**Kick-off: folding frame for a crop-spraying quadcopter**

Spraying contractors carry their aircraft between small fields in a van and want a bare frame that they equip themselves. We will supply the frame with its tank, battery seat and power distribution. The customer adds rotor units, pump, nozzles, electronics and battery. We plan 3,000 a year, at a factory cost of about 260 dollars.

**Load and supply**
- 10 L of spray liquid, taken as 10 kg.
- A 12-cell battery: 4.7 kg, up to 140 x 200 x 100 mm, 44.4 V (52.2 V at most). It gives 100 A in the hover and 320 A for seconds.
- Rotor units clamp on a round 40 mm arm end, with their axis 70 mm beyond it. Each pulls up to 150 N. Neighbouring axes stand at least 900 mm apart. Their leads end in XT90 plugs, which must pass through the frame.

**Size and mass**
- Frame and tank: 7 kg at most.
- Folded, without rotor units: within 650 x 650 mm on the floor and 600 mm high.
- At least 80 mm of ground clearance under the tank.

**Use**
- One person folds and unfolds it by hand, without tools. Folded arms must not swing about, and must bear a 150 N push at the arm's end.
- Ready to fly it weighs up to 27 kg. Allow for a level 2 g landing.
- The tank is filled from a can, through an opening of at least 85 mm. It must breathe as it empties.
- The pump's suction hose is 12 mm outside, the spray hoses 8 mm. Nothing over 0.5 mm may reach the pump.
- It works in rain, dust and drifting pesticide, and is rinsed after each day. The electronics must stay dry.

---

## What loads the frame

Thrust sizes the arms and landing sizes the legs.

- With rotor axes 708 mm from the centre, neighbours stand 708 x 1.414 = 1,001 mm apart.
- 150 N at a hinge 390 mm inboard gives 58 N m. At the mouth of the body's socket, 165 mm from the centre, it gives 150 x 0.543 = 81 N m.
- A 2 g landing puts 27 x 9.81 x 2 / 4 = 132 N on each of four legs.

## Folding four long arms into a van

| Choice | Taken | Alternative | Why it loses |
|---|---|---|---|
| Stowing | Arms fold level, all the same way round | Arms fold down | The rotor axis would hang 458 - 390 = 68 mm over the floor, so blades must be turned up and tied |
| Arm lock | Screw sleeve over a split barrel | Lever latch beside the pivot | The pin's 0.1 mm play over a 34 mm eye moves the rotor by over 1 mm |
| Battery | In a well in the tank's top | On the canopy | 534 + 100 = 634 mm, over the height limit when stowed with its battery |
| Body | One moulded shell | Cut carbon plates and spacers | Dearer sheet, and the electronics still need a separate sealed box |
| Tank | Blow moulded, 2.5 mm wall | Rotationally moulded, about 4 mm | About 0.7 kg more on a 1.1 kg tank, which uses up most of the mass margin |

Folding all arms the same way makes them identical: one tool for each arm piece serves 12,000 a year. The cost aim decides this.

The hinge radius R follows from the folded arm. Its rotor axis lies 708 - R from its hinge, and the next hinge is 1.414 R away, so R must exceed 293 mm. I take 318 mm, which leaves about 60 mm between rotor axis and next hinge. A fold of 134 degrees lays each arm along the body's side.

## An arm that locks without play

The inner arm is an eight-sided aluminium tube, 35 mm across flats with a 1.8 mm wall. The flats stop it turning. Even without the lands inside, its section modulus is about 1,650 mm3, so 81 N m gives at most about 50 MPa. Lands 4.5 mm thick carry the M3 threads directly and save inserts.

The outer arm is bought carbon tube, 40 x 37 mm. The same tube in aluminium would weigh about 53 g more on each arm. It is bonded and riveted onto a moulded root. At the spigot's shoulder 150 N x 324 mm = 49 N m, and a modulus of about 2,650 mm3 gives 18 MPa, even if the carbon helps nothing.

Root and hinge fitting each form half of a threaded barrel. A sleeve screws over both for just over four turns, and its 4 degree cone squeezes them together. Sleeve and barrel, not the M6 pivot, are then meant to carry the flight load.

Folded, the root's heel meets the fork about 12.3 mm from the pivot. A 150 N push at the tube's end, 320 mm out, puts 150 x 320 / 12.3 = 3.9 kN on the pivot. Two lugs 7.8 mm thick share it through 9 mm brass bushes, at about 28 MPa. The pivot screw is class 10.9.

Disc springs press the eye with an estimated 1,300 N. At a friction of 0.2 and a mean radius of 5.7 mm, two faces hold about 3 N m, or 8 N at the rotor.

## Legs that also hang the tank

The legs are 18 x 2 mm aluminium tubes, splayed 20 degrees to a 502 mm track. Landing bends them with 132 N x 128 mm = 17 N m at the socket; a modulus of 363 mm3 gives 47 MPa. Each leg stands on its skid and ends against its socket's floor, so these two joints need not hold the landing load by friction. The tank brackets do rely on their grip.

The battery's well is open to the rear, and a battery that slides out in flight could hit someone. Two 25 mm hook-and-loop straps therefore run under the tray and close over the battery. Drawn to 30 N, they press it down with 4 x 30 = 120 N. At an estimated friction of 0.3 this holds 36 N, against 4.7 x 9.81 x sin 35 = 26 N with the nose 35 degrees up. Round the largest battery their 570 mm leave about 80 mm of overlap.

Brackets on the legs carry the tank by four solid ears. With liquid, tank and battery at 2 g, each ear takes about 78 N on average. Its 18 mm washer spreads this at under 0.4 MPa. The screw's 2 N m adds up to 1.7 kN, about 8 MPa, under which HDPE creeps. Unless a test shows that the ears stay tight, each needs a metal sleeve.

## Filling, breathing and draining

The filler stands ahead of the nose and leans 7 degrees forward. Its neck is 99 mm wide inside. A two-way valve in the cap lets air in. The outlet cap carries a 0.3 mm mesh strainer and a G1/4 push-in fitting for the 12 mm hose. Both threaded necks are moulded apart and welded on, because their threads would need slides in the blow mould.

## 320 A near wet chemicals

The board hangs under a well in the body, behind a gasketed cover with a drain valve. Two 16 mm2 leads run from it through a sealed grommet to an anti-spark plug on a rear leg. They carry 6.3 A/mm2 in the hover. The plug is rated 180 A, with 400 A peaks. I estimate 0.09 milliohm in the board's planes: 9 W at 320 A, still to be tested.

A way through each arm, 25 mm wide and 23 mm between the rivets' tails, is meant to pass the XT90 plug; a split grommet then closes round the leads. Ten clips hold the 8 mm hoses on arms and front legs. The rotors' rail has no fuse, as a blown one would drop the aircraft.

## Materials and processes at 3,000 a year

| Pieces | Material | Process | What it asks of the shape |
|---|---|---|---|
| Body, arm fittings, leg clamps | PA6-GF30 | Injection moulding | Even walls; slides for sockets and bores |
| Lock sleeve | PA6-GF30 | Moulded, thread turned | Relief behind the thread |
| Canopy, nose plate, board cover | ASA | Injection moulding | Draft; stands sunlight |
| Hose clips | PA6 | Injection moulding | Band that flexes |
| Tank | HDPE | Blow moulding | Large radii, drafted recesses |
| Necks | HDPE | Injection moulding, welded | Flange to weld |
| Tank caps, vent button, collar, strainer | PP | Injection moulding | Cap threads turned afterwards |
| Tether | TPU | Injection moulding | Thin strap |
| Inner arms, legs, skids | Aluminium 6061-T6 | Extrusion or tube, sawn, anodised | Constant section |
| Battery tray | Aluminium 5052-H32 | Punched, bent, anodised | One slotted hole for the tank's scatter |
| Hinge bushes | Brass C360 | Turned | One chucking |
| Controller plate | Phenolic laminate | Cut from sheet | Flat |
| Distribution board | FR4 | Etched, soldered | Heavy copper |
| Gaskets; cap seals | Foam; FKM | Die cut | Flat rings |
| Skid cushions | Foam | Moulded | Closed sleeve |

Carbon tubes, inserts, screws, springs, valves, grommets, battery straps, plug and fitting are bought.

## Assembly and service

1. Fit the body's inserts and grommets, then board and cover from below.
2. Push in and screw the inner arms. Add the fittings, then the finished outer arms on their pivots.
3. Fit the leg sockets, the legs with their brackets, and the skids.
4. Push the straps up through the battery tray, glue them under it and screw the tray to the tank. Lift the equipped tank between the legs and bolt it from below.
5. Connect the battery lead, fit the controller plate and close the canopy.

With the motor leads drawn out and the hose unclipped, one pivot screw and its nut free a damaged outer arm. The strainer comes out with the outlet cap, but only with the tank empty, as there is no shut-off. If it clogs in the field, pesticide pours over the hands that open it, so safe cleaning is missed. Before release the strainer must move out into the suction hose, behind a hand valve, with 80 mm still clear underneath. The outlet cap's port and the pump's front screws stand only about 80 mm apart, so valve, strainer and pump have to be laid out together.

## Check against the brief

| Target | Verdict |
|---|---|
| 7 kg | Met: about 6.1 kg, plus 0.1 kg for the lead |
| Folded 650 x 650 x 600 mm | Met: about 580 x 590 x 534 mm, over tether and sleeves |
| Rotors 900 mm apart | Met: 1,001 mm |
| 40 mm arm end; 12 and 8 mm hoses | Met: 40 mm tube, 12 mm push-in fitting, 8 mm clips |
| XT90 plugs pass | To be tested at the rivets' tails |
| Clearance 80 mm | Met: about 94 mm under the outlet cap |
| Battery's room, 140 x 200 x 100 mm | Met: 154 mm wide floor, open to the rear, 123 mm under the drain valve; two straps hold the battery. Their hold when wet and dirty is to be tested; if it slips, the tray needs a rear stop |
| Filler 85 mm; particles 0.5 mm | Met: 99 mm; 0.3 mm mesh |
| 10 L | To be tested; I expect 11 L to the brim |
| Breathing as it empties | To be tested at the pump's full flow |
| 150 N thrust | Inner tube holds: 50 MPa, tripled at a screw hole, against 240 MPa yield. Spigot bears a single pull: about 21 MPa at its glue grooves against 100 MPa for moist PA6-GF30. Its fatigue, body socket, bond, fitting and sleeve to be tested |
| 150 N on a folded arm; no swinging | To be tested: lugs, heel, pivot screw and friction |
| 2 g landing | Leg tubes hold, with 47 MPa against 240 MPa yield; skids, tees, sockets, their inserts and the tank brackets' grip to be tested |
| 100 A and 320 A | Plug's rating covers both; the board's M6 terminals are rated 250 A, so they need their maker's rating for seconds at 320 A, or must be larger; terminals, leads and board are to be tested at 320 A |
| No tools, one person | No tools needed: four sleeves turned by hand. Whether that draws them tight enough for flight is to be tested |
| Rain, dust, pesticide and rinsing; dry electronics | To be tested. Seepage in the well drains through holes in the live board, so the board needs a protective lacquer, not specified yet |
| 260 dollars | Not costed; identical arms and sawn stock serve it. Pieces, tools and labour must be priced before release |

Weak spots:
- A 2 g landing prises each leg socket about its flange's outer edge with 132 N x 131 mm = 17 N m. The two inner screws stand only 27.5 mm from that edge, so each insert sees roughly 0.3 kN.
- The hinge is unsealed and its pivot screw is only zinc plated, so it needs rinsing and checking. That doesn't stop corrosion: the screw must become stainless, of proven strength, or get a zinc-flake coat.
- The canopy's eight holes lie in a pattern 269 mm long. At 3.4 mm they would leave 0.2 mm a side, and some canopies wouldn't fit, so the holes are 4.2 mm and their washers' seats 8.2 mm, which leaves 0.6 mm. The body's lip still clears the canopy's skirt by only about 0.3 mm a side, so a canopy that shrinks more must be spread over it. The lip has to move inward by the scatter found on the first mouldings.

The model doesn't have four changes yet: it still has the strainer in the outlet cap, with no hand valve; the pivot screw is only zinc plated; the board has no lacquer; and the body's lip hasn't moved inward.

design.py (build123d, millimetres) builds the pieces and their assembly, and ends with product, the parts list, where each made piece names the folder of its shop programs. Its other words: bodies: what moves as one, the first standing still; joins: how the copies of a body hold; joints: a tree, each at 0 in the pose drawn; after: joints that move first; holds_by: the pair that keeps a setting, or hand, or load; flexible: thin and springy; stops: copies that meet at the end of a range; order: each copy with the way it comes from, and how far; show: about six seconds of the product at work; set: formed after fitting; comes_out: pulls right out; along: threaded on before the wire is fixed; slings: cloth or cord fast to two bodies; carries: the load of its use; yearly: how many are made in a year; spec: the ratings, loads, sizes and flows of such a product; tools: tool points with their payload; harnesses: wires and cables with their ends, holds and runs, cut to length. Part 1 of 3:

FILE: design.py
"""Folding four-arm frame of a crop-spraying drone, with its 10 litre tank. The nose points to -y."""
import functools
import math

from build123d import *


DRAFT = 0.7
SEAT_DRAFT = 0.55
THREAD_FLANK, THREAD_TIP = 28, 0.24  # the root cap's thread: flank angle, and the tip's share of the pitch
COARSE_FLANK, COARSE_TIP = 30, 0.2  # the same for the threads that a hand works: arm locks, filler and outlet
GROOVE_DEEPER, GROOVE_WIDER = 0.3, 0.2  # their grooves against their ridges: 0.6 of play across, 0.55 along
RUN_OUT, RELIEF_WIDER = 1.5, 0.2  # relief behind a cut thread: pitches long, and wider than the groove
SIDES = (1, -1)
X, Y, Z = Vector(1, 0, 0), Vector(0, 1, 0), Vector(0, 0, 1)

# Skeleton
ARM_Z = 458  # arm axes over the floor
ARM_ANGLES = (-45, 45, 135, 225)
HINGE_R = 318  # centre to the pivot, along the arm
PIVOT_Y = 21  # the pivot beside the arm's axis
FOLD = 134
SKID_X = 251
SKID_Z = 18
LEG_Y = 62
SPLAY = 20
TANK_Z = 230

# Body: z = 0 at the arm axes
BODY_CORNERS = [(56, -163, 11), (136, -83, 11), (117, 0, 6), (136, 83, 11), (56, 163, 11)]
BODY_RIM = 23
BODY_BOTTOM = -43
BODY_WALL, BODY_FLOOR = 3.4, 3
BODY_BEVEL = (25, 14)  # lower edge: angle, height
LEG_SEAT, LEG_RECESS = -35, (82.5, 24)  # roof of the recesses for the leg sockets; their inner end and half width
BODY_LIP = (2.4, 3.5)  # inset and height of the lip inside the gasket
FACE_R = 155  # centre to the faces that the arms leave
SPIGOT_D, SPIGOT_CORE, SPIGOT_PITCH, SPIGOT_L = 45.4, 43, 3, 10  # thread under the root cap
SPIGOT_FIRST, THREAD_PLAY = 3, 0.2
SOCKET_FLATS = 42.4
SOCKET_CELLS = (89.5, 105, 120, 135, 151)  # cross ribs under each socket
SOCKET_LANES = ((-18.6, -8.2), (-6.6, 6.6), (8.2, 18.6))
ROOT_SCREWS = (98.5, 127.5)
CABLE_WAY = 25  # passes an XT90 plug
ARM_GROMMET = dict(hole=CABLE_WAY, bore=19, panel=2, flange=31)  # split: it is closed round the rotor's leads and pushed in from the well once their plug has passed
ARM_LEADS = [(-3.6, 0, 4.4), (3.6, 0, 4.4), (0, 5.4, 3)]  # its ways, each shut by a skin: x, y, diameter
WELL_CORNERS = [(45.8, -79, 4), (79, -45.8, 4), (79, 45.8, 4), (45.8, 79, 4)]  # wall round the board
WELL_OPENING = 106
RIB, RIB_TOP = 1.5, 14
RING_RIBS = ((100, 41, 110), (134, 45, 89))  # distance from the centre, half length of the straight, x where it ends
RIBS_ACROSS, RIBS_ALONG = (-24, 0, 24), (-20, 20)
COLUMN_W, COLUMN_WALL = 12, 2  # hollow columns under the canopy's posts
LEAD_NOTCH = (14, -24)  # half width and floor of the battery lead's way through the ribs
GROOVES = (10, 36, 62)  # along each flank, from the waist
VENTS, VENT_PITCH, VENT_W = 10, 9, 5.6  # slots under the nose
NOSE_Z, NOSE_W, NOSE_H, NOSE_T, NOSE_SCREW_X = 8, 88, 26, 7, 32
NOSE_PAD, NOSE_HOLE = 6.1, 4.1  # wall at the nose plate's inserts, and their blind holes
GROMMET_LIP, GROMMET_BARB = 2, 0.8
TWIN_GROMMET, FLOOR_GROMMET = dict(hole=20, bore=16.5, panel=BODY_FLOOR, flange=25), dict(hole=20, bore=15, panel=1.5, flange=25)
LEAD_GROMMET = (0, 117)
BLIND_GROMMETS = [(0, -117), (37, 117), (-37, 117)]  # for pump, radar and aerial leads
COVER_SCREWS = [(sx * x, sy * y) for x, y in ((75, 30), (30, 75)) for sx in SIDES for sy in SIDES]
BOARD_SCREWS = [(57, 0), (0, 57), (-57, 0), (0, -57)]
PLATE_SCREWS = [(sx * 20, sy * 80) for sx in SIDES for sy in SIDES]
PLATE_Z, PLATE_T = 26, 2
GASKET_T, GASKET_GAP = 3, 2  # closed-cell foam, free and squeezed
COVER_FLATS, COVER_ROOM, COVER_DEPTH, COVER_WALL = 164, 128, 9, 2.5
BOARD_FLATS, BOARD_T, BOARD_HOLE = 124, 2, 3.2
BOARD_DRAINS = [(50, 0), (0, 50), (-50, 0), (0, -50)]  # what seeps into the well runs through the board
COVER_DRAIN = (0, -50)  # and leaves by a duckbill valve
TERMINALS = [(15, 22), (-15, 22)]  # plus and minus
TERMINAL_W, TERMINAL_H, TERMINAL_PINS, TERMINAL_PITCH, TERMINAL_HOLE = 13, 10, 5, 2.54, 1.85  # its square pins drop into their holes and are soldered
TERMINAL_LAND = 18  # the minus terminal stands on copper of its own pole, clear of the plus plane
BATTERY_AMPS, PLUG_AMPS, PLUG_MM2 = 100, 180, 16  # hovering with a full tank; what the plug bears without end, and what its cups take
LEAD_D, LEAD_PITCH, LEAD_INSIDE, LEAD_OUTSIDE, LEAD_HOODED = 7.6, 8.6, 103, 165, 20.5  # battery leads and their free lengths
LUG_T = 1.2  # ring lugs of the battery lead

# Canopy: z = 0 at its lower edge
CANOPY_WALL = 2
CANOPY_LEAN = 6
CANOPY_SKIRT = 11
SPINE = dict(y=0, top=49, radius=393)  # arch of the spine's edges
SPINE_HALF = 53
SPINE_CROWN = 2
SPINE_BEVEL = 46
FRONT_WING = dict(y=0, top=42, radius=430)  # arches of the wings, where they leave the spine
REAR_WING = dict(y=15, top=31, radius=520)
WING_X = 61
WING_SLOPE = 17
WING_STEP = [(61, 16, 42), (115, -7, 25), (61, 26, 32)]  # facet from the front wing down to the rear one
WING_CREASE = [(117, 2, 11), (90, 126, 11), (112, 0, 20)]  # facet from the rear wing down to the corner
CANOPY_SEATS = [(side * x, y, z) for x, y, z in ((70, -130, 17), (118, -59, 17.5), (119, 60, 9.5), (62, 139, 13.5)) for side in SIDES]

# Arm: x along it, from the pivot; y toward the pivot
INNER_FLATS, INNER_CORNER, INNER_WALL, INNER_L = 35, 4, 1.8, 216
INNER_LAND = 4.5  # wall under the screws
SEAT_RIB, SEAT_PLAY = 7, 0.2  # straight ribs that carry the tube in its drafted sockets: width, play a side
SEAT_BEAD = 2.6  # two crush beads on each rib, so far from its middle, take up the play
INNER_END = -10
INNER_CLIP_X = -95
FITTING_FLATS, FITTING_START = 42, -66
FITTING_BAND = (6, 0.6)  # raised round its mouth: length, height
FITTING_SCREWS = (-53, -24)
FLANGE_R, FLANGE_END = 22.6, 10
LUG_PLAN = [(-3, 1), (9, 1), (9, 30, 8), (-15, 30, 4), (-21, 15, 3)]
LUG_POCKETS = [  # between the ribs that fan out from the pivot
    [(2.5, 5), (7, 5), (7, 15), (3.5, 14)],
    [(-3, 4.5), (0.5, 4.5), (1.5, 14), (-2, 14.3)],
    [(-13, 12), (-5, 6), (-4, 15), (-6, 17)],
    [(-18, 16), (-15, 13.5), (-7, 19), (-7, 21), (-16, 21)],
    [(-15, 23), (-7, 23), (-5, 27), (-13.3, 27)],
]
LUG_POCKET_DEPTHS = (3.2, 3.2, 5, 5, 3.2)
FORK_HALF, LUG_TOP, FORK_BACK = 18.2, 26, -7.2
FORK_SLOTS = (-14, -7, 0, 7, 14)
REST_X, REST_Y, REST_W, REST_T, REST_SCREW_Z = 3.5, -26.5, 12, 5.5, 14.5
REST_SINK = 0.8  # of its screws' heads
CRADLE_BORE, CRADLE_END = 16.8, 62
CRADLE_PLAY = 0.25  # over and under the barrel, which touches only at the far end of the cradle's floor
LOCK_D, LOCK_CORE, LOCK_PITCH, LOCK_TURNS = 47, 20.8, 6, 4  # thread: major diameter, root radius
LOCK_FIRST = 17  # middle of the first ridge on the arm's root
CONE_START, CONE_R = 54, 20.3  # the taper that the sleeve squeezes; its friction keeps the sleeve from shaking loose
EYE_D, EYE_HALF = 14, 17
ROOT_FLAT = (12.5, 16.7)  # the root is flat where it passes between the lugs: length, half height
HEEL_FACE, HEEL_ANGLE, HEEL_CORE = (10.5, 14.2), 36, (7.9, 19.2)  # the folded stop: its face from the pivot, and where it is cored
HEEL_POCKET, HEEL_POCKET_DEPTH = [(2.5, 12, 0.5), (9.5, 12, 1), (9.5, 15.5, 1), (5, 15.5, 1), (2.5, 14, 0.5)], 4
SPRING_D, SPRING_BORE, SPRING_T, SPRING_FREE = 12.5, 6.2, 0.7, 1  # two nested pairs of disc springs over the pivot nut
SPRING_PAIR = SPRING_FREE + SPRING_T - 0.22  # drawn flat, then the nut a sixth of a turn back: 1300 N on the eye hold the folded arm with about 3 N m
BUSH_D, BUSH_BORE, BUSH_PRESS = 9, 6.1, 0.08  # knurled outside, runs on the M6 pivot screw
LUG_BUSH = dict(d=BUSH_D + BUSH_PRESS, length=LUG_TOP - FORK_HALF, flange=FORK_HALF - EYE_HALF)
THRUST_BUSH = dict(d=BUSH_D - 0.2, length=9, flange=0.8)  # slides in the lower lug, and lies 0.4 lower until the nut is on
EYE_BUSH_HALF = EYE_HALF - 0.2  # the flanges rub on the eye itself
TUBE_D, TUBE_WALL, TUBE_START, TUBE_END = 40, 1.5, 66, 320  # seat of a rotor unit with a 40 mm clamp
ROOT_END, GLUE_GROOVES = 160, (90, 112, 134)  # the spigot that is bonded into the tube
ROOT_WAY, ROOT_WAY_WIDE = 27, 30.8  # in the cradle, and under the thread
RIVET_D, RIVET_HOLE, RIVET_HEAD, RIVET_SEAT = 3.2, 3.3, 6.7, 19.7  # two countersunk rivets under the hose clip lock tube and spigot
SLEEVE_R, SLEEVE_L, SLEEVE_THREAD, SLEEVE_FLUTES = 27.2, 62, 27, 30
SLEEVE_X, SLEEVE_LOCKED = 74, 13.5
OUTER_CLIP_X = 151.5
CLIP_W, CLIP_BAND, CLIP_EAR, CLIP_SCREW, CLIP_HOLE, HOSE_D = 7, 1.6, 3.5, 4.6, 3.2, 8
CLIP_PLAY = 0.05  # a side, until the screw is tight
CAP_R, CAP_L, CAP_LIP, CAP_RIBS = 25.5, 15, 2.5, 40
CAP_LUG, CAP_LUG_Z = 44, 5.08  # each lug's angle, and the first one's middle
ROOT_SEAL_T = 4  # closed-cell foam

# Landing gear: z up along the leg, from the skid's axis; x outward
LEG_D, LEG_WALL = 18, 2
CLAMP_D, SLIT = 24.6, 1.6
CLAMP_BORE = LEG_D + 0.25  # slides on; the screws close half of the slit to grip
PINCH_X, PINCH_HALF, PINCH_BOSS = 13, 7.5, 8
PINCH_INSERT = (4, 5)  # brass, drawn against a shoulder in the far boss
LEG_TOP = (ARM_Z + LEG_SEAT - SKID_Z) / math.cos(math.radians(SPLAY))  # where its axis meets the body
LEG_TOP_X = SKID_X - LEG_TOP * math.sin(math.radians(SPLAY))
LEG_L = 412
SOCKET_L, SOCKET_PINCH, SOCKET_FLANGE = 57, (-51, -34), 4.5
SOCKET_SCREWS = [(x, side * 17) for x in (-11.5, 9.5) for side in SIDES]
BRACKET_AT, BRACKET_HALF, BRACKET_PINCH, BRACKET_H = 234.5, 13.5, (-8.5, 8.5), 24
BRACKET_NUT = (10.3, 19)  # the channel that keeps the nut from turning: width, floor
LEG_CLIP_AT = 315
HOLDER_AT, HOLDER_HALF, HOLDER_PINCH, HOLDER_TURN = 330, 9.5, (-5, 5), 90  # behind the leg, where the battery's plug clears the tank
PLUG_X, PLUG_W, PLUG_T, PLUG_SCREW = -43, 36, 18, 23  # QS10 panel plug
TEE_HALF, TEE_H, TEE_PINCH, TEE_PAD = 15, 35, 28, 12.5
SKID_HOLE = 3.2  # a bolt through each tee keeps the skid from sliding
SKID_L, CUSHION_D, CUSHION_L, CUSHION_END = 506, 36, 172, 8
CUSHION_BORE = 16.5

# Tank: z = 0 at TANK_Z; each facet by three of its corners, right side only
TANK_WALL = 2.5
TANK_EDGE = 5
TANK_TOP = 63
TANK_FACETS = {
    "deck": [(0, 0, TANK_TOP), (80, 0, TANK_TOP), (0, 80, TANK_TOP)],
    "brow": [(0, -148, TANK_TOP), (85, -148, TANK_TOP), (95, -171, 22)],
    "front shoulder": [(85, -148, TANK_TOP), (123, -90, TANK_TOP), (149, -113, -22)],
    "flank": [(124, -80, TANK_TOP), (124, 80, TANK_TOP), (159, 0, -18)],
    "belt": [(159, -80, -18), (159, 80, -18), (156, 0, -36)],
    "cheek": [(95, -171, 21), (147, -108, -24), (74, -166, -64)],
    "chin": [(0, -182, -48), (58, -182, -48), (0, -134, -102)],
    "bilge": [(156, -80, -36), (156, 80, -36), (54, 0, -101)],
    "bottom": [(0, -128, -101), (58, -128, -101), (0, 116, -71)],
    "rear bottom": [(0, 116, -71), (58, 116, -71), (0, 172, -20)],
    "stern": [(0, 172, -20), (58, 172, -20), (0, 156, TANK_TOP)],
    "rear shoulder": [(85, 132, TANK_TOP), (123, 90, TANK_TOP), (149, 113, -22)],
    "rear cheek": [(149, 113, -22), (96, 172, -22), (100, 130, -60)],
}
FILLER_TILT = 7
FILLER_AT = (0, -220, 50)  # foot of the filler neck
SPOUT_HALF, SPOUT_LIP, SPOUT_BACK = 66, -72, 88  # its top before the edge is rounded
SPOUT_CHIN = (58, 20, -101)  # half width, y and z of the spout's lower edge, from the neck's foot
GUSSET = [(66, -162, 40), (96, -171, 19), (64, -206, 31)]  # facet between spout and brow
NECK_D, NECK_CORE, NECK_PITCH, NECK_FIRST, NECK_BORE = 110, 52.6, 6, 24, 99  # thread: major diameter, root radius, pitch, middle of its first half turn
NECK_H = 36
OUTLET_AT = (0, -101, -97.7)  # foot of the outlet neck
OUTLET_D, OUTLET_CORE, OUTLET_PITCH, OUTLET_FIRST, OUTLET_NECK_BORE = 42, 19.3, 4, 6.5, 33.4
OUTLET_H, OUTLET_HOLE, OUTLET_FLANGE = 14, 38, (56, 3)
NECK_STUB, NECK_PILOT = 12, 2.5  # both threaded necks are moulded, and hot-plate welded on, as the blow mould has no slides
TRAY_Z = 42  # floor of the battery well
WELL_HALF = 80
WELL_FRONT = -113
WELL_LEAN = 35
STRAP_WAY = (17, 33)  # half width and floor of the channel for the middle battery strap
STRAP_BED = (73, 15, 4)  # under the front and rear rows of strap slots: half length, half width, depth
FLANK_RECESS = (143, 12, 0)  # under that channel's ends: inner end, half width, floor
EAR_X, EAR_Z = 143, -5  # the M6 screws
EAR_POCKET = (133, 19)  # inner end and half width
EAR_T, EAR_HOLE, EAR_NOTCH = 4, 6.6, (132.5, 12)  # the mould squeezes both walls into a solid ear; inner end and half width of the notch under it
EAR_BEAD = (131.7, 14.3)  # rises inside, where the walls meet: inner end and half width
TANK_INSERT = (8, 8.5)  # blind M4 inserts: diameter of their holes, length
CHIN_INSERTS = [(side * 37.5, z) for z in (-62, -92) for side in SIDES]  # for the radar's bracket
PUMP_INSERTS = [(side * 30, -aft) for aft in (110, 170) for side in SIDES]  # from the outlet
LEVEL_MARKS = [("cheek", -100, -49), ("cheek", -100, -26), ("cheek", -100, -5), ("front shoulder", -113, 16), ("front shoulder", -111, 40)]  # 2 to 10 litres
DECK_INSERTS = [(side * x, y) for x, y in ((106, -62), (106, 62), (50, -138)) for side in SIDES]
TRAY_SCREWS, TRAY_HOLE = [(0, -97), (0, 136)], 4.5
TRAY_DISH = (10, 2.5)  # sinks each screw's head under the battery: floor's diameter, depth
TRAY_SLIDE = 2  # the rear screw's slot lets the blown tank be so much longer or shorter
TRAY_T, TRAY_BEND_R, TRAY_SIDE, TRAY_CORNER = 1.5, 3, 19, 12
TRAY_FRONT, TRAY_REAR, TRAY_TAB = -110, 88, 150
TRAY_SLOT, TRAY_SLOTS, TRAY_SLOT_PITCH, TRAY_SLOT_AT, TRAY_SLOT_TURN = (43, 5), 11, 14.3, (34.5, -11), 27
TAB_SLOT, TAB_SLOT_Y = (26, 12), 110
STRAP_SLOT, STRAP_SLOT_X, STRAP_SLOT_Y = (27, 3), (-70, -62, 0, 62, 70), (-56, 0, 56)
STRAP_W, STRAP_T, STRAP_TOP, STRAP_TAIL = 25, 1.2, 115, 15  # battery straps, drawn without a battery: each end is doubled back at the top, down to the tail
SEAL_T, SEAL_GAP = 2, 1.6  # free and squeezed
FILLER_LAND, OUTLET_LAND, LAND_H = 1.5, 1.2, 0.8  # the necks' lands that press the seals: widths, and height
FILLER_CAP_R, FILLER_CAP_SKIRT, FILLER_CAP_T, FILLER_CAP_FLUTES = 58.6, 24, 3.4, 12
FILLER_TOP = NECK_H + SEAL_GAP + FILLER_CAP_T
BUTTON_D, BUTTON_NECK = 30, 14
BUTTON_STEM, BUTTON_L, VALVE_D, VENT_D = 10, 8, 7, 2.5
VENT_CORD, VENT_GLAND = 1.5, (12.4, 2.1)  # O-ring round the stem, and its seat
VENT_LEAD, VENT_LEAD_ANGLE, VENT_LEAD_R = 1, 20, 0.3  # the seat's lead-in to ISO 3601-2: length, angle, radius of its edges
VENT_FLOOR = VENT_LEAD + VENT_GLAND[1]
VENT_BOSS_D, VENT_BOSS_T = 16, FILLER_CAP_T + VENT_LEAD  # under the cap, where the button's barb catches
TETHER_W, TETHER_T, TETHER_REACH = 13, 2, 77
TONGUE_W, COLLAR_GAP = 5, 8  # the tether's end swings between the collar's ears
COLLAR_R, COLLAR_Z, COLLAR_H, COLLAR_PIN_Y = 55.2, 7, 10, -63
COLLAR_SLOT = (30, 3.5)
OUTLET_CAP_Z, OUTLET_CAP_L, OUTLET_BORE, PORT_Z, PORT_R = 3.5, 36.5, 36, 25.7, 25.5
PORT_D, PORT_PITCH = 13.16, 1.337  # G1/4


def tan(angle):
    return math.tan(math.radians(angle))


def cos(angle):
    return math.cos(math.radians(angle))


def sin(angle):
    return math.sin(math.radians(angle))


def both_sides(corners):
    """An outline from its right half."""
    return [*corners, *[(-c[0], *c[1:]) for c in reversed(corners) if c[0]]]


def rect(x0, x1, y0, y1, radius=0):
    return [(x0, y0, radius), (x1, y0, radius), (x1, y1, radius), (x0, y1, radius)]


def octagon(flats, radius=0):
    reach = flats / 2 / cos(22.5)
    return [(reach * cos(22.5 + 45 * k), reach * sin(22.5 + 45 * k), radius) for k in range(8)]


def outline(corners, inset=0):
    """A sketch through corners (x, y) or (x, y, radius), anticlockwise, drawn in by inset all round."""
    points, bends = [Vector(c[0], c[1]) for c in corners], []
    for k, point in enumerate(points):
        a, b = (point - points[k - 1]).normalized(), (points[(k + 1) % len(points)] - point).normalized()
        turn = math.atan2(a.cross(b).Z, a.dot(b))
        point += Z.cross(a + b) * (inset / (1 + a.dot(b)))
        radius = max(corners[k][2] - math.copysign(1, turn) * inset, 0.3) if any(corners[k][2:]) else 0
        run = radius * abs(math.tan(turn / 2))
        bends.append((point - a * run, point + (b - a).normalized() * (radius / math.cos(turn / 2) - radius), point + b * run) if radius else (point,))
    edges = []
    for bend, following in zip(bends, bends[1:] + bends[:1]):
        edges += [Edge.make_three_point_arc(*bend)] if len(bend) == 3 else []
        edges.append(Edge.make_line(bend[-1], following[0]))
    return Face(Wire(edges))


def pad(corners, axis, start, end, draft=DRAFT, inset=0):
    """An outline extruded along an axis from start to end; it narrows by the draft. Its coordinates are x y, y z or x z."""
    across = Y if axis == X else X
    plane = Plane(axis * start, across, -Y if axis == Y else axis)
    solid = Solid.extrude(plane * outline(corners, inset), axis * (end - start))
    walls = [face for face in solid.faces() if abs(face.normal_at().dot(axis)) < 0.5]
    return solid.draft(walls, Plane(axis * start, z_dir=axis * (end - start)), draft) if draft else solid


def parted(corners, axis, half, draft=DRAFT, inset=0):
    """An outline extruded to both sides of a parting plane through the origin."""
    return pad(corners, axis, 0, half, draft, inset).fuse(pad(corners, axis, 0, -half, draft, inset))


def pin(at, way, d, length, draft=0):
    """A boss or hole of diameter d at its start; it narrows by the draft."""
    plane = Plane(at, z_dir=way)
    return Solid.make_cone(d / 2, d / 2 - length * tan(draft), length, plane) if draft else Solid.make_cylinder(d / 2, length, plane)


def turned(profile):
    """A profile of corners (radius, z), revolved about z."""
    return Solid.revolve(Plane.XZ * outline(profile), 360, Axis.Z)


def wound(section, radius, pitch, span):
    """Under half a turn of a right-hand helix: an arc of the section, tipped by the lead angle"""
    lead = math.degrees(math.atan(pitch * 0.4 * span / 360 / (radius * sin(0.4 * span))))
    return Rot(lead, 0, 0) * Rot(0, 0, -span / 2) * Solid.revolve(section, span, Axis.Z)


def thread_ridges(root, crest, pitch, start, turn, count, every, span):
    """A moulded right-hand thread, interrupted where the tool parts: a ridge of span degrees every so many; the first one's middle is at start and turn."""
    foot = root + math.copysign(0.5, root - crest)
    tip = THREAD_TIP * pitch / 2
    base = tip + abs(crest - foot) * tan(THREAD_FLANK)
    tooth = Plane.XZ * outline([(foot, -base), (crest, -tip), (crest, tip), (foot, base)])
    return [Pos(0, 0, start + pitch * k * every / 360) * Rot(0, 0, turn + k * every) * wound(tooth, root, pitch, span) for k in range(count)]


def coarse_thread(root, d, pitch, start, count, groove=False):
    """Half turns of a right-hand thread's ridge, or of the groove that it runs in. The first one's middle lies on +y at z = start."""
    foot, crest = root - 0.4, d / 2 + GROOVE_DEEPER * groove
    tip = (COARSE_TIP * pitch + GROOVE_WIDER * groove) / 2
    base = tip + (crest - foot) * tan(COARSE_FLANK)
    section = Plane.XZ * outline([(foot, -base), (crest, -tip), (crest, tip), (foot, base)])
    half_turn = Solid.sweep(section, Wire([Edge.make_helix(pitch, pitch / 2, foot)]), is_frenet=True)
    return [Pos(0, 0, start + pitch * (k - 0.5) / 2) * Rot(0, 0, 180 * k) * half_turn for k in range(count)]


def parting_flat(root, side):
    """What is taken off a moulded thread's ridges where the tool parts."""
    return Rot(0, 0, 90 - side * 90) * pad(both_sides([(0, root + 0.5), (20, root + 0.2), (20, root + 9)]), Z, 0, 60, 0)


def cut_thread(moulding, root, d, pitch, phase, mouth, end):
    """The moulding with its inside thread from mouth to end, and the relief behind it. The groove passes +y at z = phase."""
    start = mouth - pitch + (phase - mouth) % pitch - pitch
    halves = [half for half in coarse_thread(root, d, pitch, start, math.ceil(2 * (end - start) / pitch) + 2, groove=True) if half.bounding_box().max.Z > mouth]
    with BuildPart() as nut:
        add(moulding)
        add(turned(rect(root, d / 2 + GROOVE_DEEPER + RELIEF_WIDER / 2, end, end + RUN_OUT * pitch)), mode=Mode.SUBTRACT)
        for half in halves:
            add(half, mode=Mode.SUBTRACT)
    return nut.part


def trimmed(solid, facets, inset=0, inside=(0, 0, 0)):
    """The solid cut back to each facet and its mirror image; a facet is given by three corners."""
    for corners in facets:
        for side in SIDES if corners[0][0] else (1,):
            a, b, c = (Vector(side * x, y, z) for x, y, z in corners)
            normal = (b - a).cross(c - a).normalized()
            normal *= math.copysign(1, normal.dot(a - Vector(inside)))
            solid = solid.split(Plane(a - normal * inset, z_dir=normal), Keep.BOTTOM)
    return solid


def outside_edges(solid):
    """The solid's sharp outside edges."""
    found = []
    for edge in solid.edges():
        at = edge @ 0.5
        a, b = (face.normal_at(at) for face in solid.faces() if edge in face.edges())
        if a.get_angle(b) > 3 and not solid.is_inside(at + (a - b).normalized() * 0.2):
            found.append(edge)
    return found


def blended(solid, tool, mode, radius):
    """The solid with the tool added or taken away, and the new edges rounded."""
    result = (solid.fuse(tool) if mode == Mode.ADD else solid.cut(tool)).solid()
    return result.fillet(radius, new_edges(solid, tool, combined=result)).solid()


def arch(section, y, top, radius):
    """A cross section (x, height over top) swept fore and aft along an arc whose summit is at y, top."""
    axis = Axis((0, y, top - radius), X)
    return Solid.revolve((Pos(0, y, top) * (Plane.XZ * section)).rotate(axis, -40), 80, axis)


@functools.cache
def canopy_form(inset=0):
    """The canopy's outside, or with an inset the room under it."""
    plan = pad(both_sides(BODY_CORNERS), Z, -inset, 60, CANOPY_LEAN, inset - inset * tan(CANOPY_LEAN))
    edge, foot = SPINE_HALF - inset * tan(SPINE_BEVEL / 2), 70
    with BuildSketch(mode=Mode.PRIVATE) as spine:
        with BuildLine():
            ThreePointArc((edge, -inset), (0, SPINE_CROWN - inset), (-edge, -inset))
            Polyline((-edge, -inset), (-edge - foot / tan(SPINE_BEVEL), -foot - inset), (edge + foot / tan(SPINE_BEVEL), -foot - inset), (edge, -inset))
        make_face()
        fillet(spine.vertices().group_by(Axis.Y)[-1], 5 - inset)
    wing = outline(both_sides([(150, -90), (150, (WING_X - 150) * tan(WING_SLOPE)), (SPINE_HALF, (WING_X - SPINE_HALF) * tan(WING_SLOPE)), (SPINE_HALF - 10, -6)]), inset)
    with BuildPart() as form:
        Box(300, 360, 2 * (CANOPY_SKIRT - inset))
        add(arch(spine.face(), **SPINE))
        add(trimmed(arch(wing, **FRONT_WING), [WING_STEP], inset, (0, -100, 0)))
        add(trimmed(arch(wing, **REAR_WING), [WING_CREASE], inset))
        add(plan, mode=Mode.INTERSECT)
    return form.part.solid()


FILLER = Pos(FILLER_AT) * Rot(FILLER_TILT, 0, 0)
OUTLET = Pos(OUTLET_AT) * Rot(180 + FILLER_TILT, 0, 0)


def spout_form(inset):
    """The spout under the filler neck: round at the top, square where it runs into the chin."""
    half, chin_y, chin_z = SPOUT_CHIN
    lean = math.degrees(math.atan2(chin_y - SPOUT_LIP, -chin_z))
    with BuildPart() as spout:
        for z in (chin_z + inset, -inset):
            x, y, radius = (top + (low - top) * z / chin_z for top, low in ((SPOUT_HALF, half), (SPOUT_LIP, chin_y), (SPOUT_HALF - 2, 14)))
            with BuildSketch(Plane.XY.offset(z)):
                add(outline(both_sides([(x - inset, y + inset / cos(lean), radius - inset), (x - inset, SPOUT_BACK - inset)])))
        loft(ruled=True)
        fillet([edge for end in (0, -1) for edge in spout.faces().sort_by(Axis.Z)[end].edges().sort_by(Axis.Y)[:-1]], TANK_EDGE - inset)
    return FILLER * spout.part.solid()


def pocket(corners, floor, height, lean, radius, inset):
    """A recess with leaning sides and a blended floor, grown by inset all round."""
    way = math.copysign(1, height)
    form = pad(corners, Z, floor - way * inset, floor + height, -lean, -inset * tan(45 - lean / 2))
    return form.fillet(radius + inset, form.faces().sort_by(Axis.Z)[0 if way > 0 else -1].edges())


def on_facet(name, x, z):
    """The place on a facet of the tank at x and z; its own z looks outward, its x lies level."""
    a, b, c = (Vector(math.copysign(u, x), v, w) for u, v, w in TANK_FACETS[name])
    out = (b - a).cross(c - a).normalized()
    out *= math.copysign(1, out.dot(a))
    return Plane((x, (out.dot(a) - out.X * x - out.Z * z) / out.Y, z), Z.cross(out), out).location


TANK_INSERTS = [
    *[Pos(*at, z) for z, places in ((TRAY_Z - TRAY_DISH[1], TRAY_SCREWS), (TANK_TOP, DECK_INSERTS)) for at in places],
    *[on_facet("chin", *at) for at in CHIN_INSERTS], *[OUTLET * Pos(at) for at in PUMP_INSERTS],
]


def dimple(inset):
    """Where the wall is blown round an insert."""
    r, floor = TANK_INSERT[0] / 2 + inset, -TANK_INSERT[1] - inset
    return turned([(0, floor), (r, floor, 1.5 + inset), (r, 1), (0, 1)])


def screw_seats(d, slide):
    """A circle at the tray's front screw, and a slot at its rear one."""
    front, rear = TRAY_SCREWS
    with BuildSketch() as seats:
        with Locations(front):
            Circle(d / 2)
        with Locations(rear):
            SlotCenterToCenter(2 * slide, d, rotation=90)
    return seats.sketch


def screw_dishes(d, slide, height):
    """Dishes that rise from those seats at 45 degrees."""
    blanks = [Solid.extrude(floor, Z * height) for floor in screw_seats(d, slide).faces()]
    return Part([blank.draft(blank.faces().sort_by(Axis.Z)[1:-1], Plane.XY, -45) for blank in blanks])


def dish_seats(inset):
    """The hollows under the tray's dishes; the rear dish slides in its own."""
    d, depth = TRAY_DISH[0] + 2 + 2 * inset * tan(22.5), TRAY_DISH[1] + inset
    hollows = Pos(0, 0, TRAY_Z - depth) * screw_dishes(d, 2 * TRAY_SLIDE, depth + 1)
    return [hollow.fillet(1 + inset, hollow.faces().sort_by(Axis.Z)[0].edges()) for hollow in hollows.solids()]


def stub(radius, height, inset):
    """The foot of a neck."""
    r, foot = radius - inset, 1.5 + inset
    return turned([(0, -4), (r + foot + 0.2, -4), (r + foot + 0.2, -inset), (r, -inset, foot), (r, height + inset), (0, height + inset)])


@functools.cache
def tank_form(inset=0):
    """The tank's outside, or with an inset the room in it."""
    block = Solid.make_box(500, 600, 300, Plane((-250, -300, -150)))
    jowl = Solid.make_box(300, 65 - inset, 110 - inset, Plane((-150, inset - 215, -60)))
    hull = trimmed(block, TANK_FACETS.values(), inset)
    jowl = trimmed(jowl, [*map(TANK_FACETS.get, ("cheek", "front shoulder", "chin")), GUSSET], inset, (0, -180, 0))
    hull = blended(hull, jowl, Mode.ADD, 3 + inset)
    well = both_sides([(WELL_HALF - 10, WELL_FRONT, 10), (WELL_HALF, WELL_FRONT + 10, 10), (WELL_HALF, 250, 10)])
    strap_way = pocket(rect(-200, 200, -STRAP_WAY[0], STRAP_WAY[0], 10), STRAP_WAY[1], 50, 25, 5, inset)
    ear = pocket(rect(EAR_POCKET[0], 200, -EAR_POCKET[1], EAR_POCKET[1], 7), EAR_Z, 80, 12, 1.5, inset)
    (length, half, depth), (end, wide, floor) = STRAP_BED, FLANK_RECESS
    bed = pocket(rect(-length, length, -half, half, 5), TRAY_Z - depth, depth + 1, 25, 2, inset)
    flank = pocket(rect(end, 200, -wide, wide, 5), floor, 60, 12, 3, inset)
    notch = pocket(rect(EAR_NOTCH[0], 200, -EAR_NOTCH[1], EAR_NOTCH[1], 10), EAR_Z - EAR_T, -60, 8, 1.5, inset)
    bead = pad(rect(EAR_BEAD[0], 200, -EAR_BEAD[1], EAR_BEAD[1], 11), Z, EAR_Z, EAR_Z - EAR_T - 1, 0)
    corners = [Rot(0, 0, turn) * Pos(0, side * LEG_Y) for turn in (0, 180) for side in SIDES]
    hull = blended(hull.fillet(TANK_EDGE - inset, outside_edges(hull)).solid(), spout_form(inset), Mode.ADD, 2 + inset)
    hull = blended(hull, pocket(well, TRAY_Z, 40, WELL_LEAN, 3, inset), Mode.SUBTRACT, 4.5 - inset)
    for recess in [strap_way, *[corner * ear for corner in corners]]:
        hull = blended(hull, recess, Mode.SUBTRACT, 4 - inset)
    for recess in [*[Pos(0, y) * bed for y in STRAP_SLOT_Y if y], *dish_seats(inset), flank, Rot(0, 0, 180) * flank]:
        hull = blended(hull, recess, Mode.SUBTRACT, 3 - inset)
    for corner in corners:
        hull = hull.cut(corner * notch, corner * bead) if inset else blended(hull, corner * notch, Mode.SUBTRACT, 1.2)
    with BuildPart() as form:
        add([hull, FILLER * stub(COLLAR_R, NECK_STUB, inset)])
        add([place * dimple(inset) for place in TANK_INSERTS], mode=Mode.SUBTRACT)
        if not inset:
            add([on_facet(*mark) * pad(rect(-7, 7, -0.6, 0.6), Z, -0.3, 1, -45) for mark in LEVEL_MARKS], mode=Mode.SUBTRACT)
    return form.part.solid()


ALONG_X = Rot(0, 90, 0)
ARM_TURNS = [Rot(0, 0, angle) for angle in ARM_ANGLES]
INNER_START = HINGE_R + INNER_END - INNER_L
CANOPY_Z = BODY_RIM + GASKET_GAP
NOSE_Y = BODY_CORNERS[0][1]
NOSE = Pos(0, NOSE_Y, 0) * Rot(90 - DRAFT, 0, 0) * Pos(0, NOSE_Z, 0)
LEG_BOSSES = [(sx * (LEG_TOP_X + x), sy * LEG_Y + y) for x, y in SOCKET_SCREWS for sx in SIDES for sy in SIDES]
GRID_BOSSES = [(x, y) for x, y in LEG_BOSSES if abs(abs(x) - abs(y)) < 20]  # those under an arm socket
POSTS = [(x, y, CANOPY_Z + z - CANOPY_WALL) for x, y, z in CANOPY_SEATS] + [(x, y, PLATE_Z) for x, y in PLATE_SCREWS]


def insert_hole(at, way, thread, depth):
    """The seat of a heat-set insert, cored on to depth."""
    seat = thread + 2.5
    return pin(at, way, thread + 1, seat).fuse(pin(Vector(at) + way * seat, way, thread + 0.6, depth - seat, DRAFT))


def tube_socket(mouth, floor):
    """The eight-sided seat of an inner arm, with a straight rib under each row of screws; the ribs begin with a ramp."""
    flat, half, inward = INNER_FLATS / 2, SEAT_RIB / 2, X * math.copysign(1, floor - mouth)
    top = flat + SEAT_PLAY
    bead = [(SEAT_BEAD - 0.6, top), (SEAT_BEAD - 0.2, flat), (SEAT_BEAD + 0.2, flat), (SEAT_BEAD + 0.6, top)]
    rib = pad(both_sides([*bead, (half, top), (half + 2, top + 1)]), X, floor, mouth, 0)
    rib = rib.split(Plane(X * mouth + Z * (top + 0.5), z_dir=Z + inward * tan(15)))
    return pad(octagon(INNER_FLATS, INNER_CORNER), X, floor, mouth, -SEAT_DRAFT, -SEAT_PLAY - 0.05).cut(*[Rot(90 * k, 0, 0) * rib for k in range(4)])


def body_room(inset=0):
    plan, knee = both_sides(BODY_CORNERS), BODY_BOTTOM + BODY_BEVEL[1] + 1
    wall = BODY_WALL + (2 * BODY_RIM - knee) * tan(DRAFT) + inset
    return pad(plan, Z, knee, 80, -DRAFT, wall).fuse(pad(plan, Z, knee, BODY_BOTTOM + BODY_FLOOR + inset, BODY_BEVEL[0], wall))


def leg_recesses(wall=0):
    end, half = LEG_RECESS
    plan = [(end, -half, 3), (160, -half), (160, half + 9), (117, half + 9, 3), (108, half), (end, half, 3)]
    recess = Pos(0, LEG_Y) * pad(plan, Z, LEG_SEAT + wall, BODY_BOTTOM - 1, -3, -wall)
    return [Rot(0, 0, turn) * hand for turn in (0, 180) for hand in (recess, recess.mirror(Plane.XZ))]


def body_ribs():
    ribs = [pad(rect(-140, 140, y - RIB / 2, y + RIB / 2), Z, RIB_TOP, BODY_BOTTOM, -DRAFT) for y in RIBS_ACROSS]
    ribs += [pad(rect(x - RIB / 2, x + RIB / 2, NOSE_Y, -NOSE_Y), Z, RIB_TOP, BODY_BOTTOM, -DRAFT) for x in RIBS_ALONG]
    for reach, half, end in RING_RIBS:
        ring = both_sides([(half, -reach, 5), (reach, -half, 5), (reach, half, 5), (half, reach, 5)])
        rib = pad(ring, Z, RIB_TOP, BODY_BOTTOM, -DRAFT, -RIB / 2).cut(pad(ring, Z, RIB_TOP, BODY_BOTTOM, DRAFT, RIB / 2))
        ribs += (rib & pad(rect(-end, end, NOSE_Y, -NOSE_Y), Z, BODY_RIM, BODY_BOTTOM, 0)).solids()
    return ribs


def body_columns(inset=0):
    """Each column runs square into the wall beside its post."""
    column = pad(rect(-COLUMN_W / 2, 20, -COLUMN_W / 2, COLUMN_W / 2, 4), Z, RIB_TOP - inset, BODY_BOTTOM, -DRAFT, inset)
    rim = outline(both_sides(BODY_CORNERS)).outer_wire()
    return [Plane((x, y), x_dir=rim.closest_points((x, y, 0))[0] - Vector(x, y)) * column for x, y, _ in CANOPY_SEATS]


def body_grooves():
    (x0, y0, _), (x1, y1, _) = BODY_CORNERS[2:4]
    slant = math.degrees(math.atan2(x1 - x0, y1 - y0))
    groove = pad(rect(-1.8, 4, -2.5, 2.5), Z, BODY_BOTTOM, 9)
    return [Rot(0, 0, turn) * Pos(x0, 0) * Rot(0, 0, -side * slant) * Pos(0, side * along) * groove for turn in (0, 180) for side in SIDES for along in GROOVES]


def body_pins():
    """Blind holes from below: for inserts and screws, and the cores of the posts."""
    pins = [insert_hole((x, y, LEG_SEAT), Z, 4, 14 if (x, y) in GRID_BOSSES else 9) for x, y in LEG_BOSSES]
    pins += [insert_hole((x, y, BODY_BOTTOM), Z, 3, 8) for x, y in COVER_SCREWS]
    pins += [pin((x, y, BODY_BOTTOM), Z, 2.3, 8.5) for x, y in BOARD_SCREWS]
    pins += [pin((x, y, BODY_BOTTOM), Z, 6.4, RIB_TOP - COLUMN_WALL - BODY_BOTTOM, DRAFT) for x, y in PLATE_SCREWS]
    within = pad(both_sides(BODY_CORNERS), Z, RIB_TOP, BODY_BOTTOM, -DRAFT, BODY_WALL + 0.6)
    return pins + [(column & within).solid() for column in body_columns(COLUMN_WALL)]


def body_grids():
    """The pockets between the ribs under each arm socket."""
    socket = pad(octagon(SOCKET_FLATS), X, 80, FACE_R, 0)
    cells = [pad(rect(a + 0.8, b - 0.8, *lane), Z, BODY_BOTTOM, -9).cut(socket) for a, b in zip(SOCKET_CELLS, SOCKET_CELLS[1:]) for lane in SOCKET_LANES]
    bosses = [pin((x, y, BODY_BOTTOM), Z, 10, 36, -DRAFT) for x, y in GRID_BOSSES]
    return [(turn * cell).cut(*bosses) for turn in ARM_TURNS for cell in cells]


def body_vents():
    vent = pad(rect(-VENT_W / 2, VENT_W / 2, NOSE_Y - 5, NOSE_Y + 13), Z, BODY_BOTTOM, BODY_BOTTOM + 13)
    return [Pos((k - (VENTS - 1) / 2) * VENT_PITCH, 0) * vent for k in range(VENTS)]


def body_socket():
    """An inner arm's socket and its cable way into the well; two stops keep the tube off the grommet's lip."""
    floor, lip = INNER_START - GROMMET_LIP, ARM_GROMMET["flange"] / 2
    way = pin(X * floor, -X, CABLE_WAY, 6).cut(Rot(0, 0, 45) * pad(both_sides(WELL_CORNERS), Z, BODY_RIM - 1, BODY_BOTTOM))
    stops = [Rot(turn, 0, 0) * pad(rect(-3, 3, lip + 0.5, lip + 4), X, floor, INNER_START, 2) for turn in (0, 180)]
    return tube_socket(FACE_R + SPIGOT_L, floor).cut(*stops).fuse(way)


def body_spigot():
    ridges = thread_ridges(SPIGOT_CORE / 2, SPIGOT_D / 2, SPIGOT_PITCH, SPIGOT_FIRST, -90, 4, 180, 156)
    return Pos(FACE_R, 0) * ALONG_X * Rot(0, 0, 90) * pin(Z * -2, Z, SPIGOT_CORE, SPIGOT_L + 2).fuse(*ridges)


def body_moulding():
    plan, floor, half = both_sides(BODY_CORNERS), BODY_BOTTOM + BODY_FLOOR, SOCKET_FLATS / 2
    knee = BODY_BOTTOM + BODY_BEVEL[1]
    tunnel = both_sides([(half + 0.7, BODY_BOTTOM), (half, half * tan(22.5)), (half * tan(22.5), half)])
    with BuildPart() as inside:  # well, ribs, socket housings and bosses
        add([pad(both_sides(WELL_CORNERS), Z, BODY_RIM - 1, BODY_BOTTOM, -DRAFT, -2.2), *body_ribs()])
        add(pad(both_sides(WELL_CORNERS), Z, BODY_RIM - 1, BODY_BOTTOM), mode=Mode.SUBTRACT)
        add([turn * pad(tunnel, X, INNER_START - 2.5, FACE_R, 0) for turn in ARM_TURNS])
        add(body_columns())
        add(pad(both_sides([(LEAD_NOTCH[0] - 2, LEAD_NOTCH[1], 6), (LEAD_NOTCH[0], BODY_RIM)]), Y, 70, 110, 0), mode=Mode.SUBTRACT)
        add(leg_recesses(BODY_FLOOR))
        add([pin((x, y, LEG_SEAT + 11.5), -Z, 10, 11, -DRAFT) for x, y in LEG_BOSSES])
        add([pin((x, y, floor + 7.5), -Z, d, 10, -DRAFT) for d, places in ((8, COVER_SCREWS), (7, BOARD_SCREWS)) for x, y in places])
        add(pad(rect(-VENTS * VENT_PITCH / 2 - 1.5, VENTS * VENT_PITCH / 2 + 1.5, NOSE_Y, NOSE_Y + 16), Z, BODY_BOTTOM, BODY_BOTTOM + 16))
        add([pad(rect(side * NOSE_SCREW_X - 4, side * NOSE_SCREW_X + 4, NOSE_Y, NOSE_Y + NOSE_PAD), Z, NOSE_Z + 6, knee, -DRAFT) for side in SIDES])
    with BuildPart() as body:
        add([pad(plan, Z, 0, BODY_RIM), pad(plan, Z, 0, knee), pad(plan, Z, knee, BODY_BOTTOM, BODY_BEVEL[0], -knee * tan(DRAFT))])
        add(pad(plan, Z, BODY_RIM, BODY_RIM + BODY_LIP[1], DRAFT, BODY_LIP[0]))
        add(body_room().cut(inside.part), mode=Mode.SUBTRACT)
        add([pin((x, y, top), -Z, 8.6, top - floor + 1, -DRAFT) for x, y, top in POSTS])
        add([turn * body_spigot() for turn in ARM_TURNS])
        add([turn * body_socket() for turn in ARM_TURNS], mode=Mode.SUBTRACT)
        add(leg_recesses(), mode=Mode.SUBTRACT)
        add(body_grids() + body_pins() + body_vents() + body_grooves(), mode=Mode.SUBTRACT)
        add([insert_hole(top, -Z, 3, top[2] - RIB_TOP) for top in POSTS], mode=Mode.SUBTRACT)
        add([turn * pin(X * r, Z * side, 3.4, half + 1) for turn in ARM_TURNS for r in ROOT_SCREWS for side in SIDES], mode=Mode.SUBTRACT)
        add(pad(octagon(WELL_OPENING, 6), Z, BODY_BOTTOM, floor, -1), mode=Mode.SUBTRACT)
        with Locations((*LEAD_GROMMET, floor)):
            Hole(TWIN_GROMMET["hole"] / 2, BODY_FLOOR)
        with Locations([Pos(x, y, BODY_BOTTOM) * Rot(180, 0, 0) for x, y in BLIND_GROMMETS]):
            CounterBoreHole(FLOOR_GROMMET["hole"] / 2, FLOOR_GROMMET["flange"] / 2 + 1, BODY_FLOOR - FLOOR_GROMMET["panel"], BODY_FLOOR)
    return body.part


def make_body():
    moulding = body_moulding()
    with BuildPart() as body:
        add(moulding)
        add([NOSE * Pos(side * NOSE_SCREW_X, 0) * turned([(0, -NOSE_HOLE - 2 / tan(59)), (2, -NOSE_HOLE), (2, 1), (0, 1)]) for side in SIDES], mode=Mode.SUBTRACT)
    return body.part


def canopy_room():
    return canopy_form(CANOPY_WALL).cut(*[pin((x, y, z - CANOPY_WALL), Z, 11.6, 12, -2) for x, y, z in CANOPY_SEATS])


def canopy_holes():
    """Screw and washer have 0.6 of play a side, for the scatter of two mouldings."""
    return [pin((x, y, z), Z, 8.2, 12, -2).fuse(pin((x, y, z), -Z, 4.2, CANOPY_WALL)) for x, y, z in CANOPY_SEATS]


def make_canopy():
    with BuildPart() as canopy:
        add(canopy_form())
        add(canopy_room(), mode=Mode.SUBTRACT)
        add(canopy_holes(), mode=Mode.SUBTRACT)
    return canopy.part


def flat_ring(outer, inner, thickness):
    with BuildPart() as ring:
        with BuildSketch():
            add(outer)
            add(inner, mode=Mode.SUBTRACT)
        extrude(amount=thickness)
    return ring.part


def disc(d):
    return Face(Wire.make_circle(d / 2))


def make_canopy_gasket():
    return flat_ring(outline(both_sides(BODY_CORNERS), 0.3), outline(both_sides(BODY_CORNERS), BODY_LIP[0] + 0.6), GASKET_T)  # stretched over the lip


def make_cover_gasket():
    return flat_ring(outline(octagon(COVER_ROOM, 8), -6), outline(octagon(COVER_ROOM, 8), -2), GASKET_T)


def make_nose_plate():
    plan = rect(-NOSE_W / 2, NOSE_W / 2, -NOSE_H / 2, NOSE_H / 2, 6)
    with BuildPart() as plate:
        add(pad(plan, Z, 0, NOSE_T, 5))
        fillet(plate.faces().sort_by(Axis.Z)[-1].edges(), 1.5)
        add(pad(plan, Z, 0, NOSE_T - 2, 5, 2), mode=Mode.SUBTRACT)
        add([pin((side * NOSE_SCREW_X, 0, 0), Z, 12, NOSE_T - 1, -1) for side in SIDES])
        add(pad(rect(-10, 10, -5.5, 5.5, 5), Z, 1, NOSE_T - 1, -1))
        add(pad(rect(-8.5, 8.5, -4, 4, 3.5), Z, NOSE_T, 2.5, 2), mode=Mode.SUBTRACT)  # knock-out for the camera's lead
        add([pin((side * NOSE_SCREW_X, 0, NOSE_T), -Z, 9, NOSE_T - 2.5, 2) for side in SIDES], mode=Mode.SUBTRACT)
        with Locations([(side * NOSE_SCREW_X, 0) for side in SIDES]):
            Hole(1.7)
        with Locations([(side * x, 0, NOSE_T) for side in SIDES for x in (15, 21)]):
            Hole(1, 1)  # marks for the camera mount's screws
    return plate.part

def make_board_cover():
    """z = 0 on the body's underside."""
    room, top = octagon(COVER_ROOM, 8), -GASKET_GAP
    with BuildPart() as cover:
        add(pad(octagon(COVER_FLATS, 10), Z, top, top - COVER_WALL, 2))
        add(pad(room, Z, top, -COVER_DEPTH - COVER_WALL, 5, -COVER_WALL))
        fillet(cover.faces().sort_by(Axis.Z)[0].edges(), 3.5)
        add(pad(room, Z, top, -0.2, 2, -1.7))  # keeps the gasket out
        with Locations([(x, y, top / 2) for x, y in COVER_SCREWS]):
            Cylinder(3.5, GASKET_GAP)
            Hole(1.7)
        add(pad(room, Z, 0, -COVER_DEPTH, 5), mode=Mode.SUBTRACT)
        fillet(cover.edges().filter_by_position(Axis.Z, -COVER_DEPTH - 0.01, -COVER_DEPTH + 0.01), 1.5)
        with Locations(COVER_DRAIN):
            Hole(VALVE_D / 2)
    return cover.part


def make_distribution_board():
    with BuildPart() as board:
        extrude(outline(octagon(BOARD_FLATS)), BOARD_T)
        with Locations(BOARD_SCREWS + BOARD_DRAINS):
            Hole(BOARD_HOLE / 2)
        with Locations(TERMINALS), GridLocations(TERMINAL_PITCH, TERMINAL_PITCH, TERMINAL_PINS, TERMINAL_PINS):
            Hole(TERMINAL_HOLE / 2)
    return board.part


def make_controller_plate():
    with BuildPart() as plate:
        with BuildSketch():
            add(outline(both_sides([(28, -86, 5), (50, -55, 8), (50, 55, 8), (28, 86, 5)])))
            with Locations(PLATE_SCREWS):
                Circle(1.7, mode=Mode.SUBTRACT)
            with GridLocations(80, 56, 2, 2):
                SlotOverall(30, 7, rotation=90, mode=Mode.SUBTRACT)  # signal leads come up here
        extrude(amount=PLATE_T)
    return plate.part


def make_inner_tube():
    """From x = 0 at the end that stands in the body."""
    half = INNER_FLATS / 2
    with BuildPart() as tube:
        with BuildSketch(Plane.YZ):
            add(outline(octagon(INNER_FLATS, INNER_CORNER)))
            add(outline(octagon(INNER_FLATS, INNER_CORNER), INNER_WALL), mode=Mode.SUBTRACT)
            with PolarLocations(0, 4):
                add(outline([(half - INNER_LAND, -3), (half - 1, -5.5), (half - 1, 5.5), (half - INNER_LAND, 3)]))
        extrude(amount=INNER_L)
        add([pin(at, way, 3, INNER_LAND + 1) for at, way in inner_tube_holes()], mode=Mode.SUBTRACT)
    return tube.part


def inner_tube_holes():
    rows = [(r - INNER_START, (Z, -Z)) for r in ROOT_SCREWS] + [(INNER_L - INNER_END + x, (Z, -Z, Y, -Y)) for x in FITTING_SCREWS]
    return [(X * x + out * INNER_FLATS / 2, -out) for x, ways in rows for out in ways]


def make_root_seal():
    return flat_ring(disc(SPIGOT_D + 2.6), outline(octagon(INNER_FLATS, INNER_CORNER), 1), ROOT_SEAL_T)  # the cap squeezes it onto tube and spigot


def flutes(radius, z0, z1, count, width, depth):
    """Grip grooves round a drafted collar; they run out at its narrow end."""
    groove = pad([(-depth, -width / 4), (1, -width * 0.75), (1, width * 0.75), (-depth, width / 4)], Z, z0, z1, -DRAFT)
    return [Rot(0, 0, 360 * (k + 0.5) / count) * Pos(radius - z0 * tan(DRAFT), 0) * groove for k in range(count)]


def cap_windows():
    """The tool reaches each lug of the cap's thread through a window in the lip"""
    low, high = SPIGOT_CORE / 2 - 0.1, SPIGOT_D / 2 + THREAD_PLAY + 0.2
    window = Solid.revolve(Plane.XZ * outline(rect(low, high, CAP_L - CAP_LIP - 0.5, CAP_L + 1)), CAP_LUG + 2, Axis.Z)
    return [Rot(0, 0, 44 - CAP_LUG / 2 + 90 * k) * window for k in range(4)]


def cap_lugs():
    return thread_ridges(SPIGOT_D / 2 + THREAD_PLAY, SPIGOT_CORE / 2 + THREAD_PLAY, SPIGOT_PITCH, CAP_LUG_Z, 45, 4, 90, CAP_LUG)


def make_root_cap():
    bore, lip = SPIGOT_D / 2 + THREAD_PLAY, CAP_L - CAP_LIP
    with BuildPart() as cap:
        with BuildSketch(Plane.XZ):
            Polygon((bore + 0.6, 0), (CAP_R, 0), (CAP_R - 0.2, CAP_L - 1), (CAP_R - 1.2, CAP_L), (19.2, CAP_L), (19.3, lip), (bore, lip), (bore, 0.6), align=None)
        revolve(axis=Axis.Z)
        add(cap_windows() + flutes(CAP_R, 2, CAP_L, CAP_RIBS, 1.6, 0.7), mode=Mode.SUBTRACT)
        add(cap_lugs())
    return cap.part


def lock_half(side):
    """Half of the threaded barrel that the sleeve closes over: side 1 on the arm's root, -1 on the fitting."""
    ridges = coarse_thread(LOCK_CORE, LOCK_D, LOCK_PITCH, LOCK_FIRST, 2 * LOCK_TURNS)[side < 0::2]
    with BuildPart() as half:
        with BuildSketch(Plane.XZ):
            Polygon((0, 0), (LOCK_CORE, 0), (LOCK_CORE, CONE_START), (CONE_R, CRADLE_END - 0.8), (CRADLE_BORE - 1, CRADLE_END), (0, CRADLE_END), align=None)
        revolve(axis=Axis.Z)
        add([ridge.cut(parting_flat(LOCK_CORE, side)) for ridge in ridges])
        add(Rot(0, 0, 90 - side * 90) * pad(both_sides([(30, -30), (30, 0.4), (0, 0)]), Z, 0, CRADLE_END, 0), mode=Mode.SUBTRACT)
        add([Rot(0, 0, 90 - side * 90) * pad([(hand * x, y) for x, y in ((LOCK_CORE + 0.1, 0), (30, 0), (30, 20))][::hand], Z, 0, CRADLE_END, 0) for hand in SIDES], mode=Mode.SUBTRACT)  # each ridge runs out in a ramp
    return ALONG_X * half.part


def fitting_fork():
    """The room between the lugs. Behind the eye its floor slopes away, and is the folded stop."""
    rise = tan(180 - FOLD - HEEL_ANGLE)
    plan = [(FORK_BACK, 0), (FLANGE_END + 1, 0), (FLANGE_END + 1, 80), (-30, 80), (-30, PIVOT_Y + 30 * rise), (FORK_BACK - 0.3, PIVOT_Y + (0.3 - FORK_BACK) * rise)]
    between = [(0, 0.2 - FORK_HALF), (PIVOT_Y - EYE_D / 2, -FORK_HALF), (80, -FORK_HALF), (80, FORK_HALF), (PIVOT_Y - EYE_D / 2, FORK_HALF), (0, FORK_HALF - 0.2)]
    return (pad(plan, Z, -LUG_TOP, LUG_TOP, 0) & pad(between, X, -40, 40, 0)).solid()


def fitting_cradle():
    """The barrel's bed, with a lead-in along both edges."""
    r = CRADLE_BORE + CRADLE_PLAY
    bed = Pos(FORK_BACK, CRADLE_PLAY) * ALONG_X * turned([(0, 0), (r - 4.4, 0), (r, 0.6), (r, 80), (0, 80)])
    return bed.fuse(pad([(-2.5, 0.4 - r), (0, -0.6 - r), (0, r + 0.6), (-2.5, r - 0.4)], X, FLANGE_END + 1, CRADLE_END + 1, 0))


def fitting_pockets():
    """The slots between the ribs behind the fork, and the pockets under the arm rest."""
    skin = pad(octagon(FITTING_FLATS, 8), X, FITTING_START, 0, 0)
    ribbed = [pad(rect(-30, INNER_END, z - 1.8, z + 1.8), Y, 8, 35, -DRAFT).cut(skin) for z in FORK_SLOTS]
    barrel = pin(X * -5, X, 2 * CRADLE_BORE + 7, 20)
    under_rest = [pad(rect(REST_X - 2.6, REST_X + 2.6, z - 4.4, z + 4.4), Y, REST_Y, -10).cut(barrel) for z in (-5.4, 5.4)]
    return ribbed, under_rest + [insert_hole((REST_X, REST_Y, side * REST_SCREW_Z), Y, 3, 11.5) for side in SIDES]


def make_hinge_fitting():
    half = FITTING_FLATS / 2
    with BuildPart() as fitting:
        add(pad(octagon(FITTING_FLATS, 8), X, FITTING_START, FORK_BACK + 1, 0))
        add(ALONG_X * turned([(0, FORK_BACK - 4), (half - 1, FORK_BACK - 4), (FLANGE_R, FORK_BACK - 0.5), (FLANGE_R, FLANGE_END - 0.5), (LOCK_CORE - 1, FLANGE_END), (0, FLANGE_END)]))
        add(parted(LUG_PLAN, Z, LUG_TOP))
        add(parted(rect(REST_X - REST_W / 2, REST_X + REST_W / 2, REST_Y - 1, -5), Z, REST_SCREW_Z + 4).split(Plane.XZ.offset(-REST_Y), Keep.BOTTOM))
        add(pad(octagon(FITTING_FLATS, 8), X, FITTING_START, FITTING_START + FITTING_BAND[0], 0, -FITTING_BAND[1]))
        add(lock_half(-1))
        add([pin((sum(FITTING_SCREWS) / 2, 0, side * (half - 1)), Z * side, 14, 2.4, 10) for side in SIDES])
        add([tube_socket(FITTING_START, INNER_END), pin(X * INNER_END, X, CABLE_WAY + 1, 4, 2)], mode=Mode.SUBTRACT)
        add([fitting_cradle(), fitting_fork()], mode=Mode.SUBTRACT)
        add(sum(fitting_pockets(), []), mode=Mode.SUBTRACT)
        add([pad(fan, Z, side * LUG_TOP, side * (LUG_TOP - depth), 2) for fan, depth in zip(LUG_POCKETS, LUG_POCKET_DEPTHS) for side in SIDES], mode=Mode.SUBTRACT)
        with Locations((0, PIVOT_Y)):
            Hole(BUSH_D / 2)
        add([pin(X * x, out, 3.4, half) for x in FITTING_SCREWS for out in (Z, -Z, Y, -Y)], mode=Mode.SUBTRACT)
    return fitting.part


def root_core():
    """The way for the motor leads through the arm's root; it widens under the thread, to keep the wall even."""
    wall, narrow, wide = 3, ROOT_WAY / 2, ROOT_WAY_WIDE / 2
    low, high = ([(r * sin(angle), side * r * cos(angle)) for side in SIDES] for r, angle in ((narrow, 0), (wide, 10)))
    with BuildPart() as core:
        with BuildSketch(Plane.YZ.offset(wall)) as section:
            with BuildLine():
                ThreePointArc(low[0], (-narrow, 0), low[1])
                ThreePointArc(high[0], (wide, 0), high[1])
                for ends in zip(low, high):
                    Line(*ends)
            make_face()
            fillet(section.vertices(), 2.5)
        extrude(amount=ROOT_END - wall, dir=X)
        draft(core.faces().sort_by(Axis.X)[1:-1], Plane.YZ.offset(wall), -SEAT_DRAFT)
        add(pin(X * (wall + 1), -X, CABLE_WAY, wall + 1, 1))
    return core.part
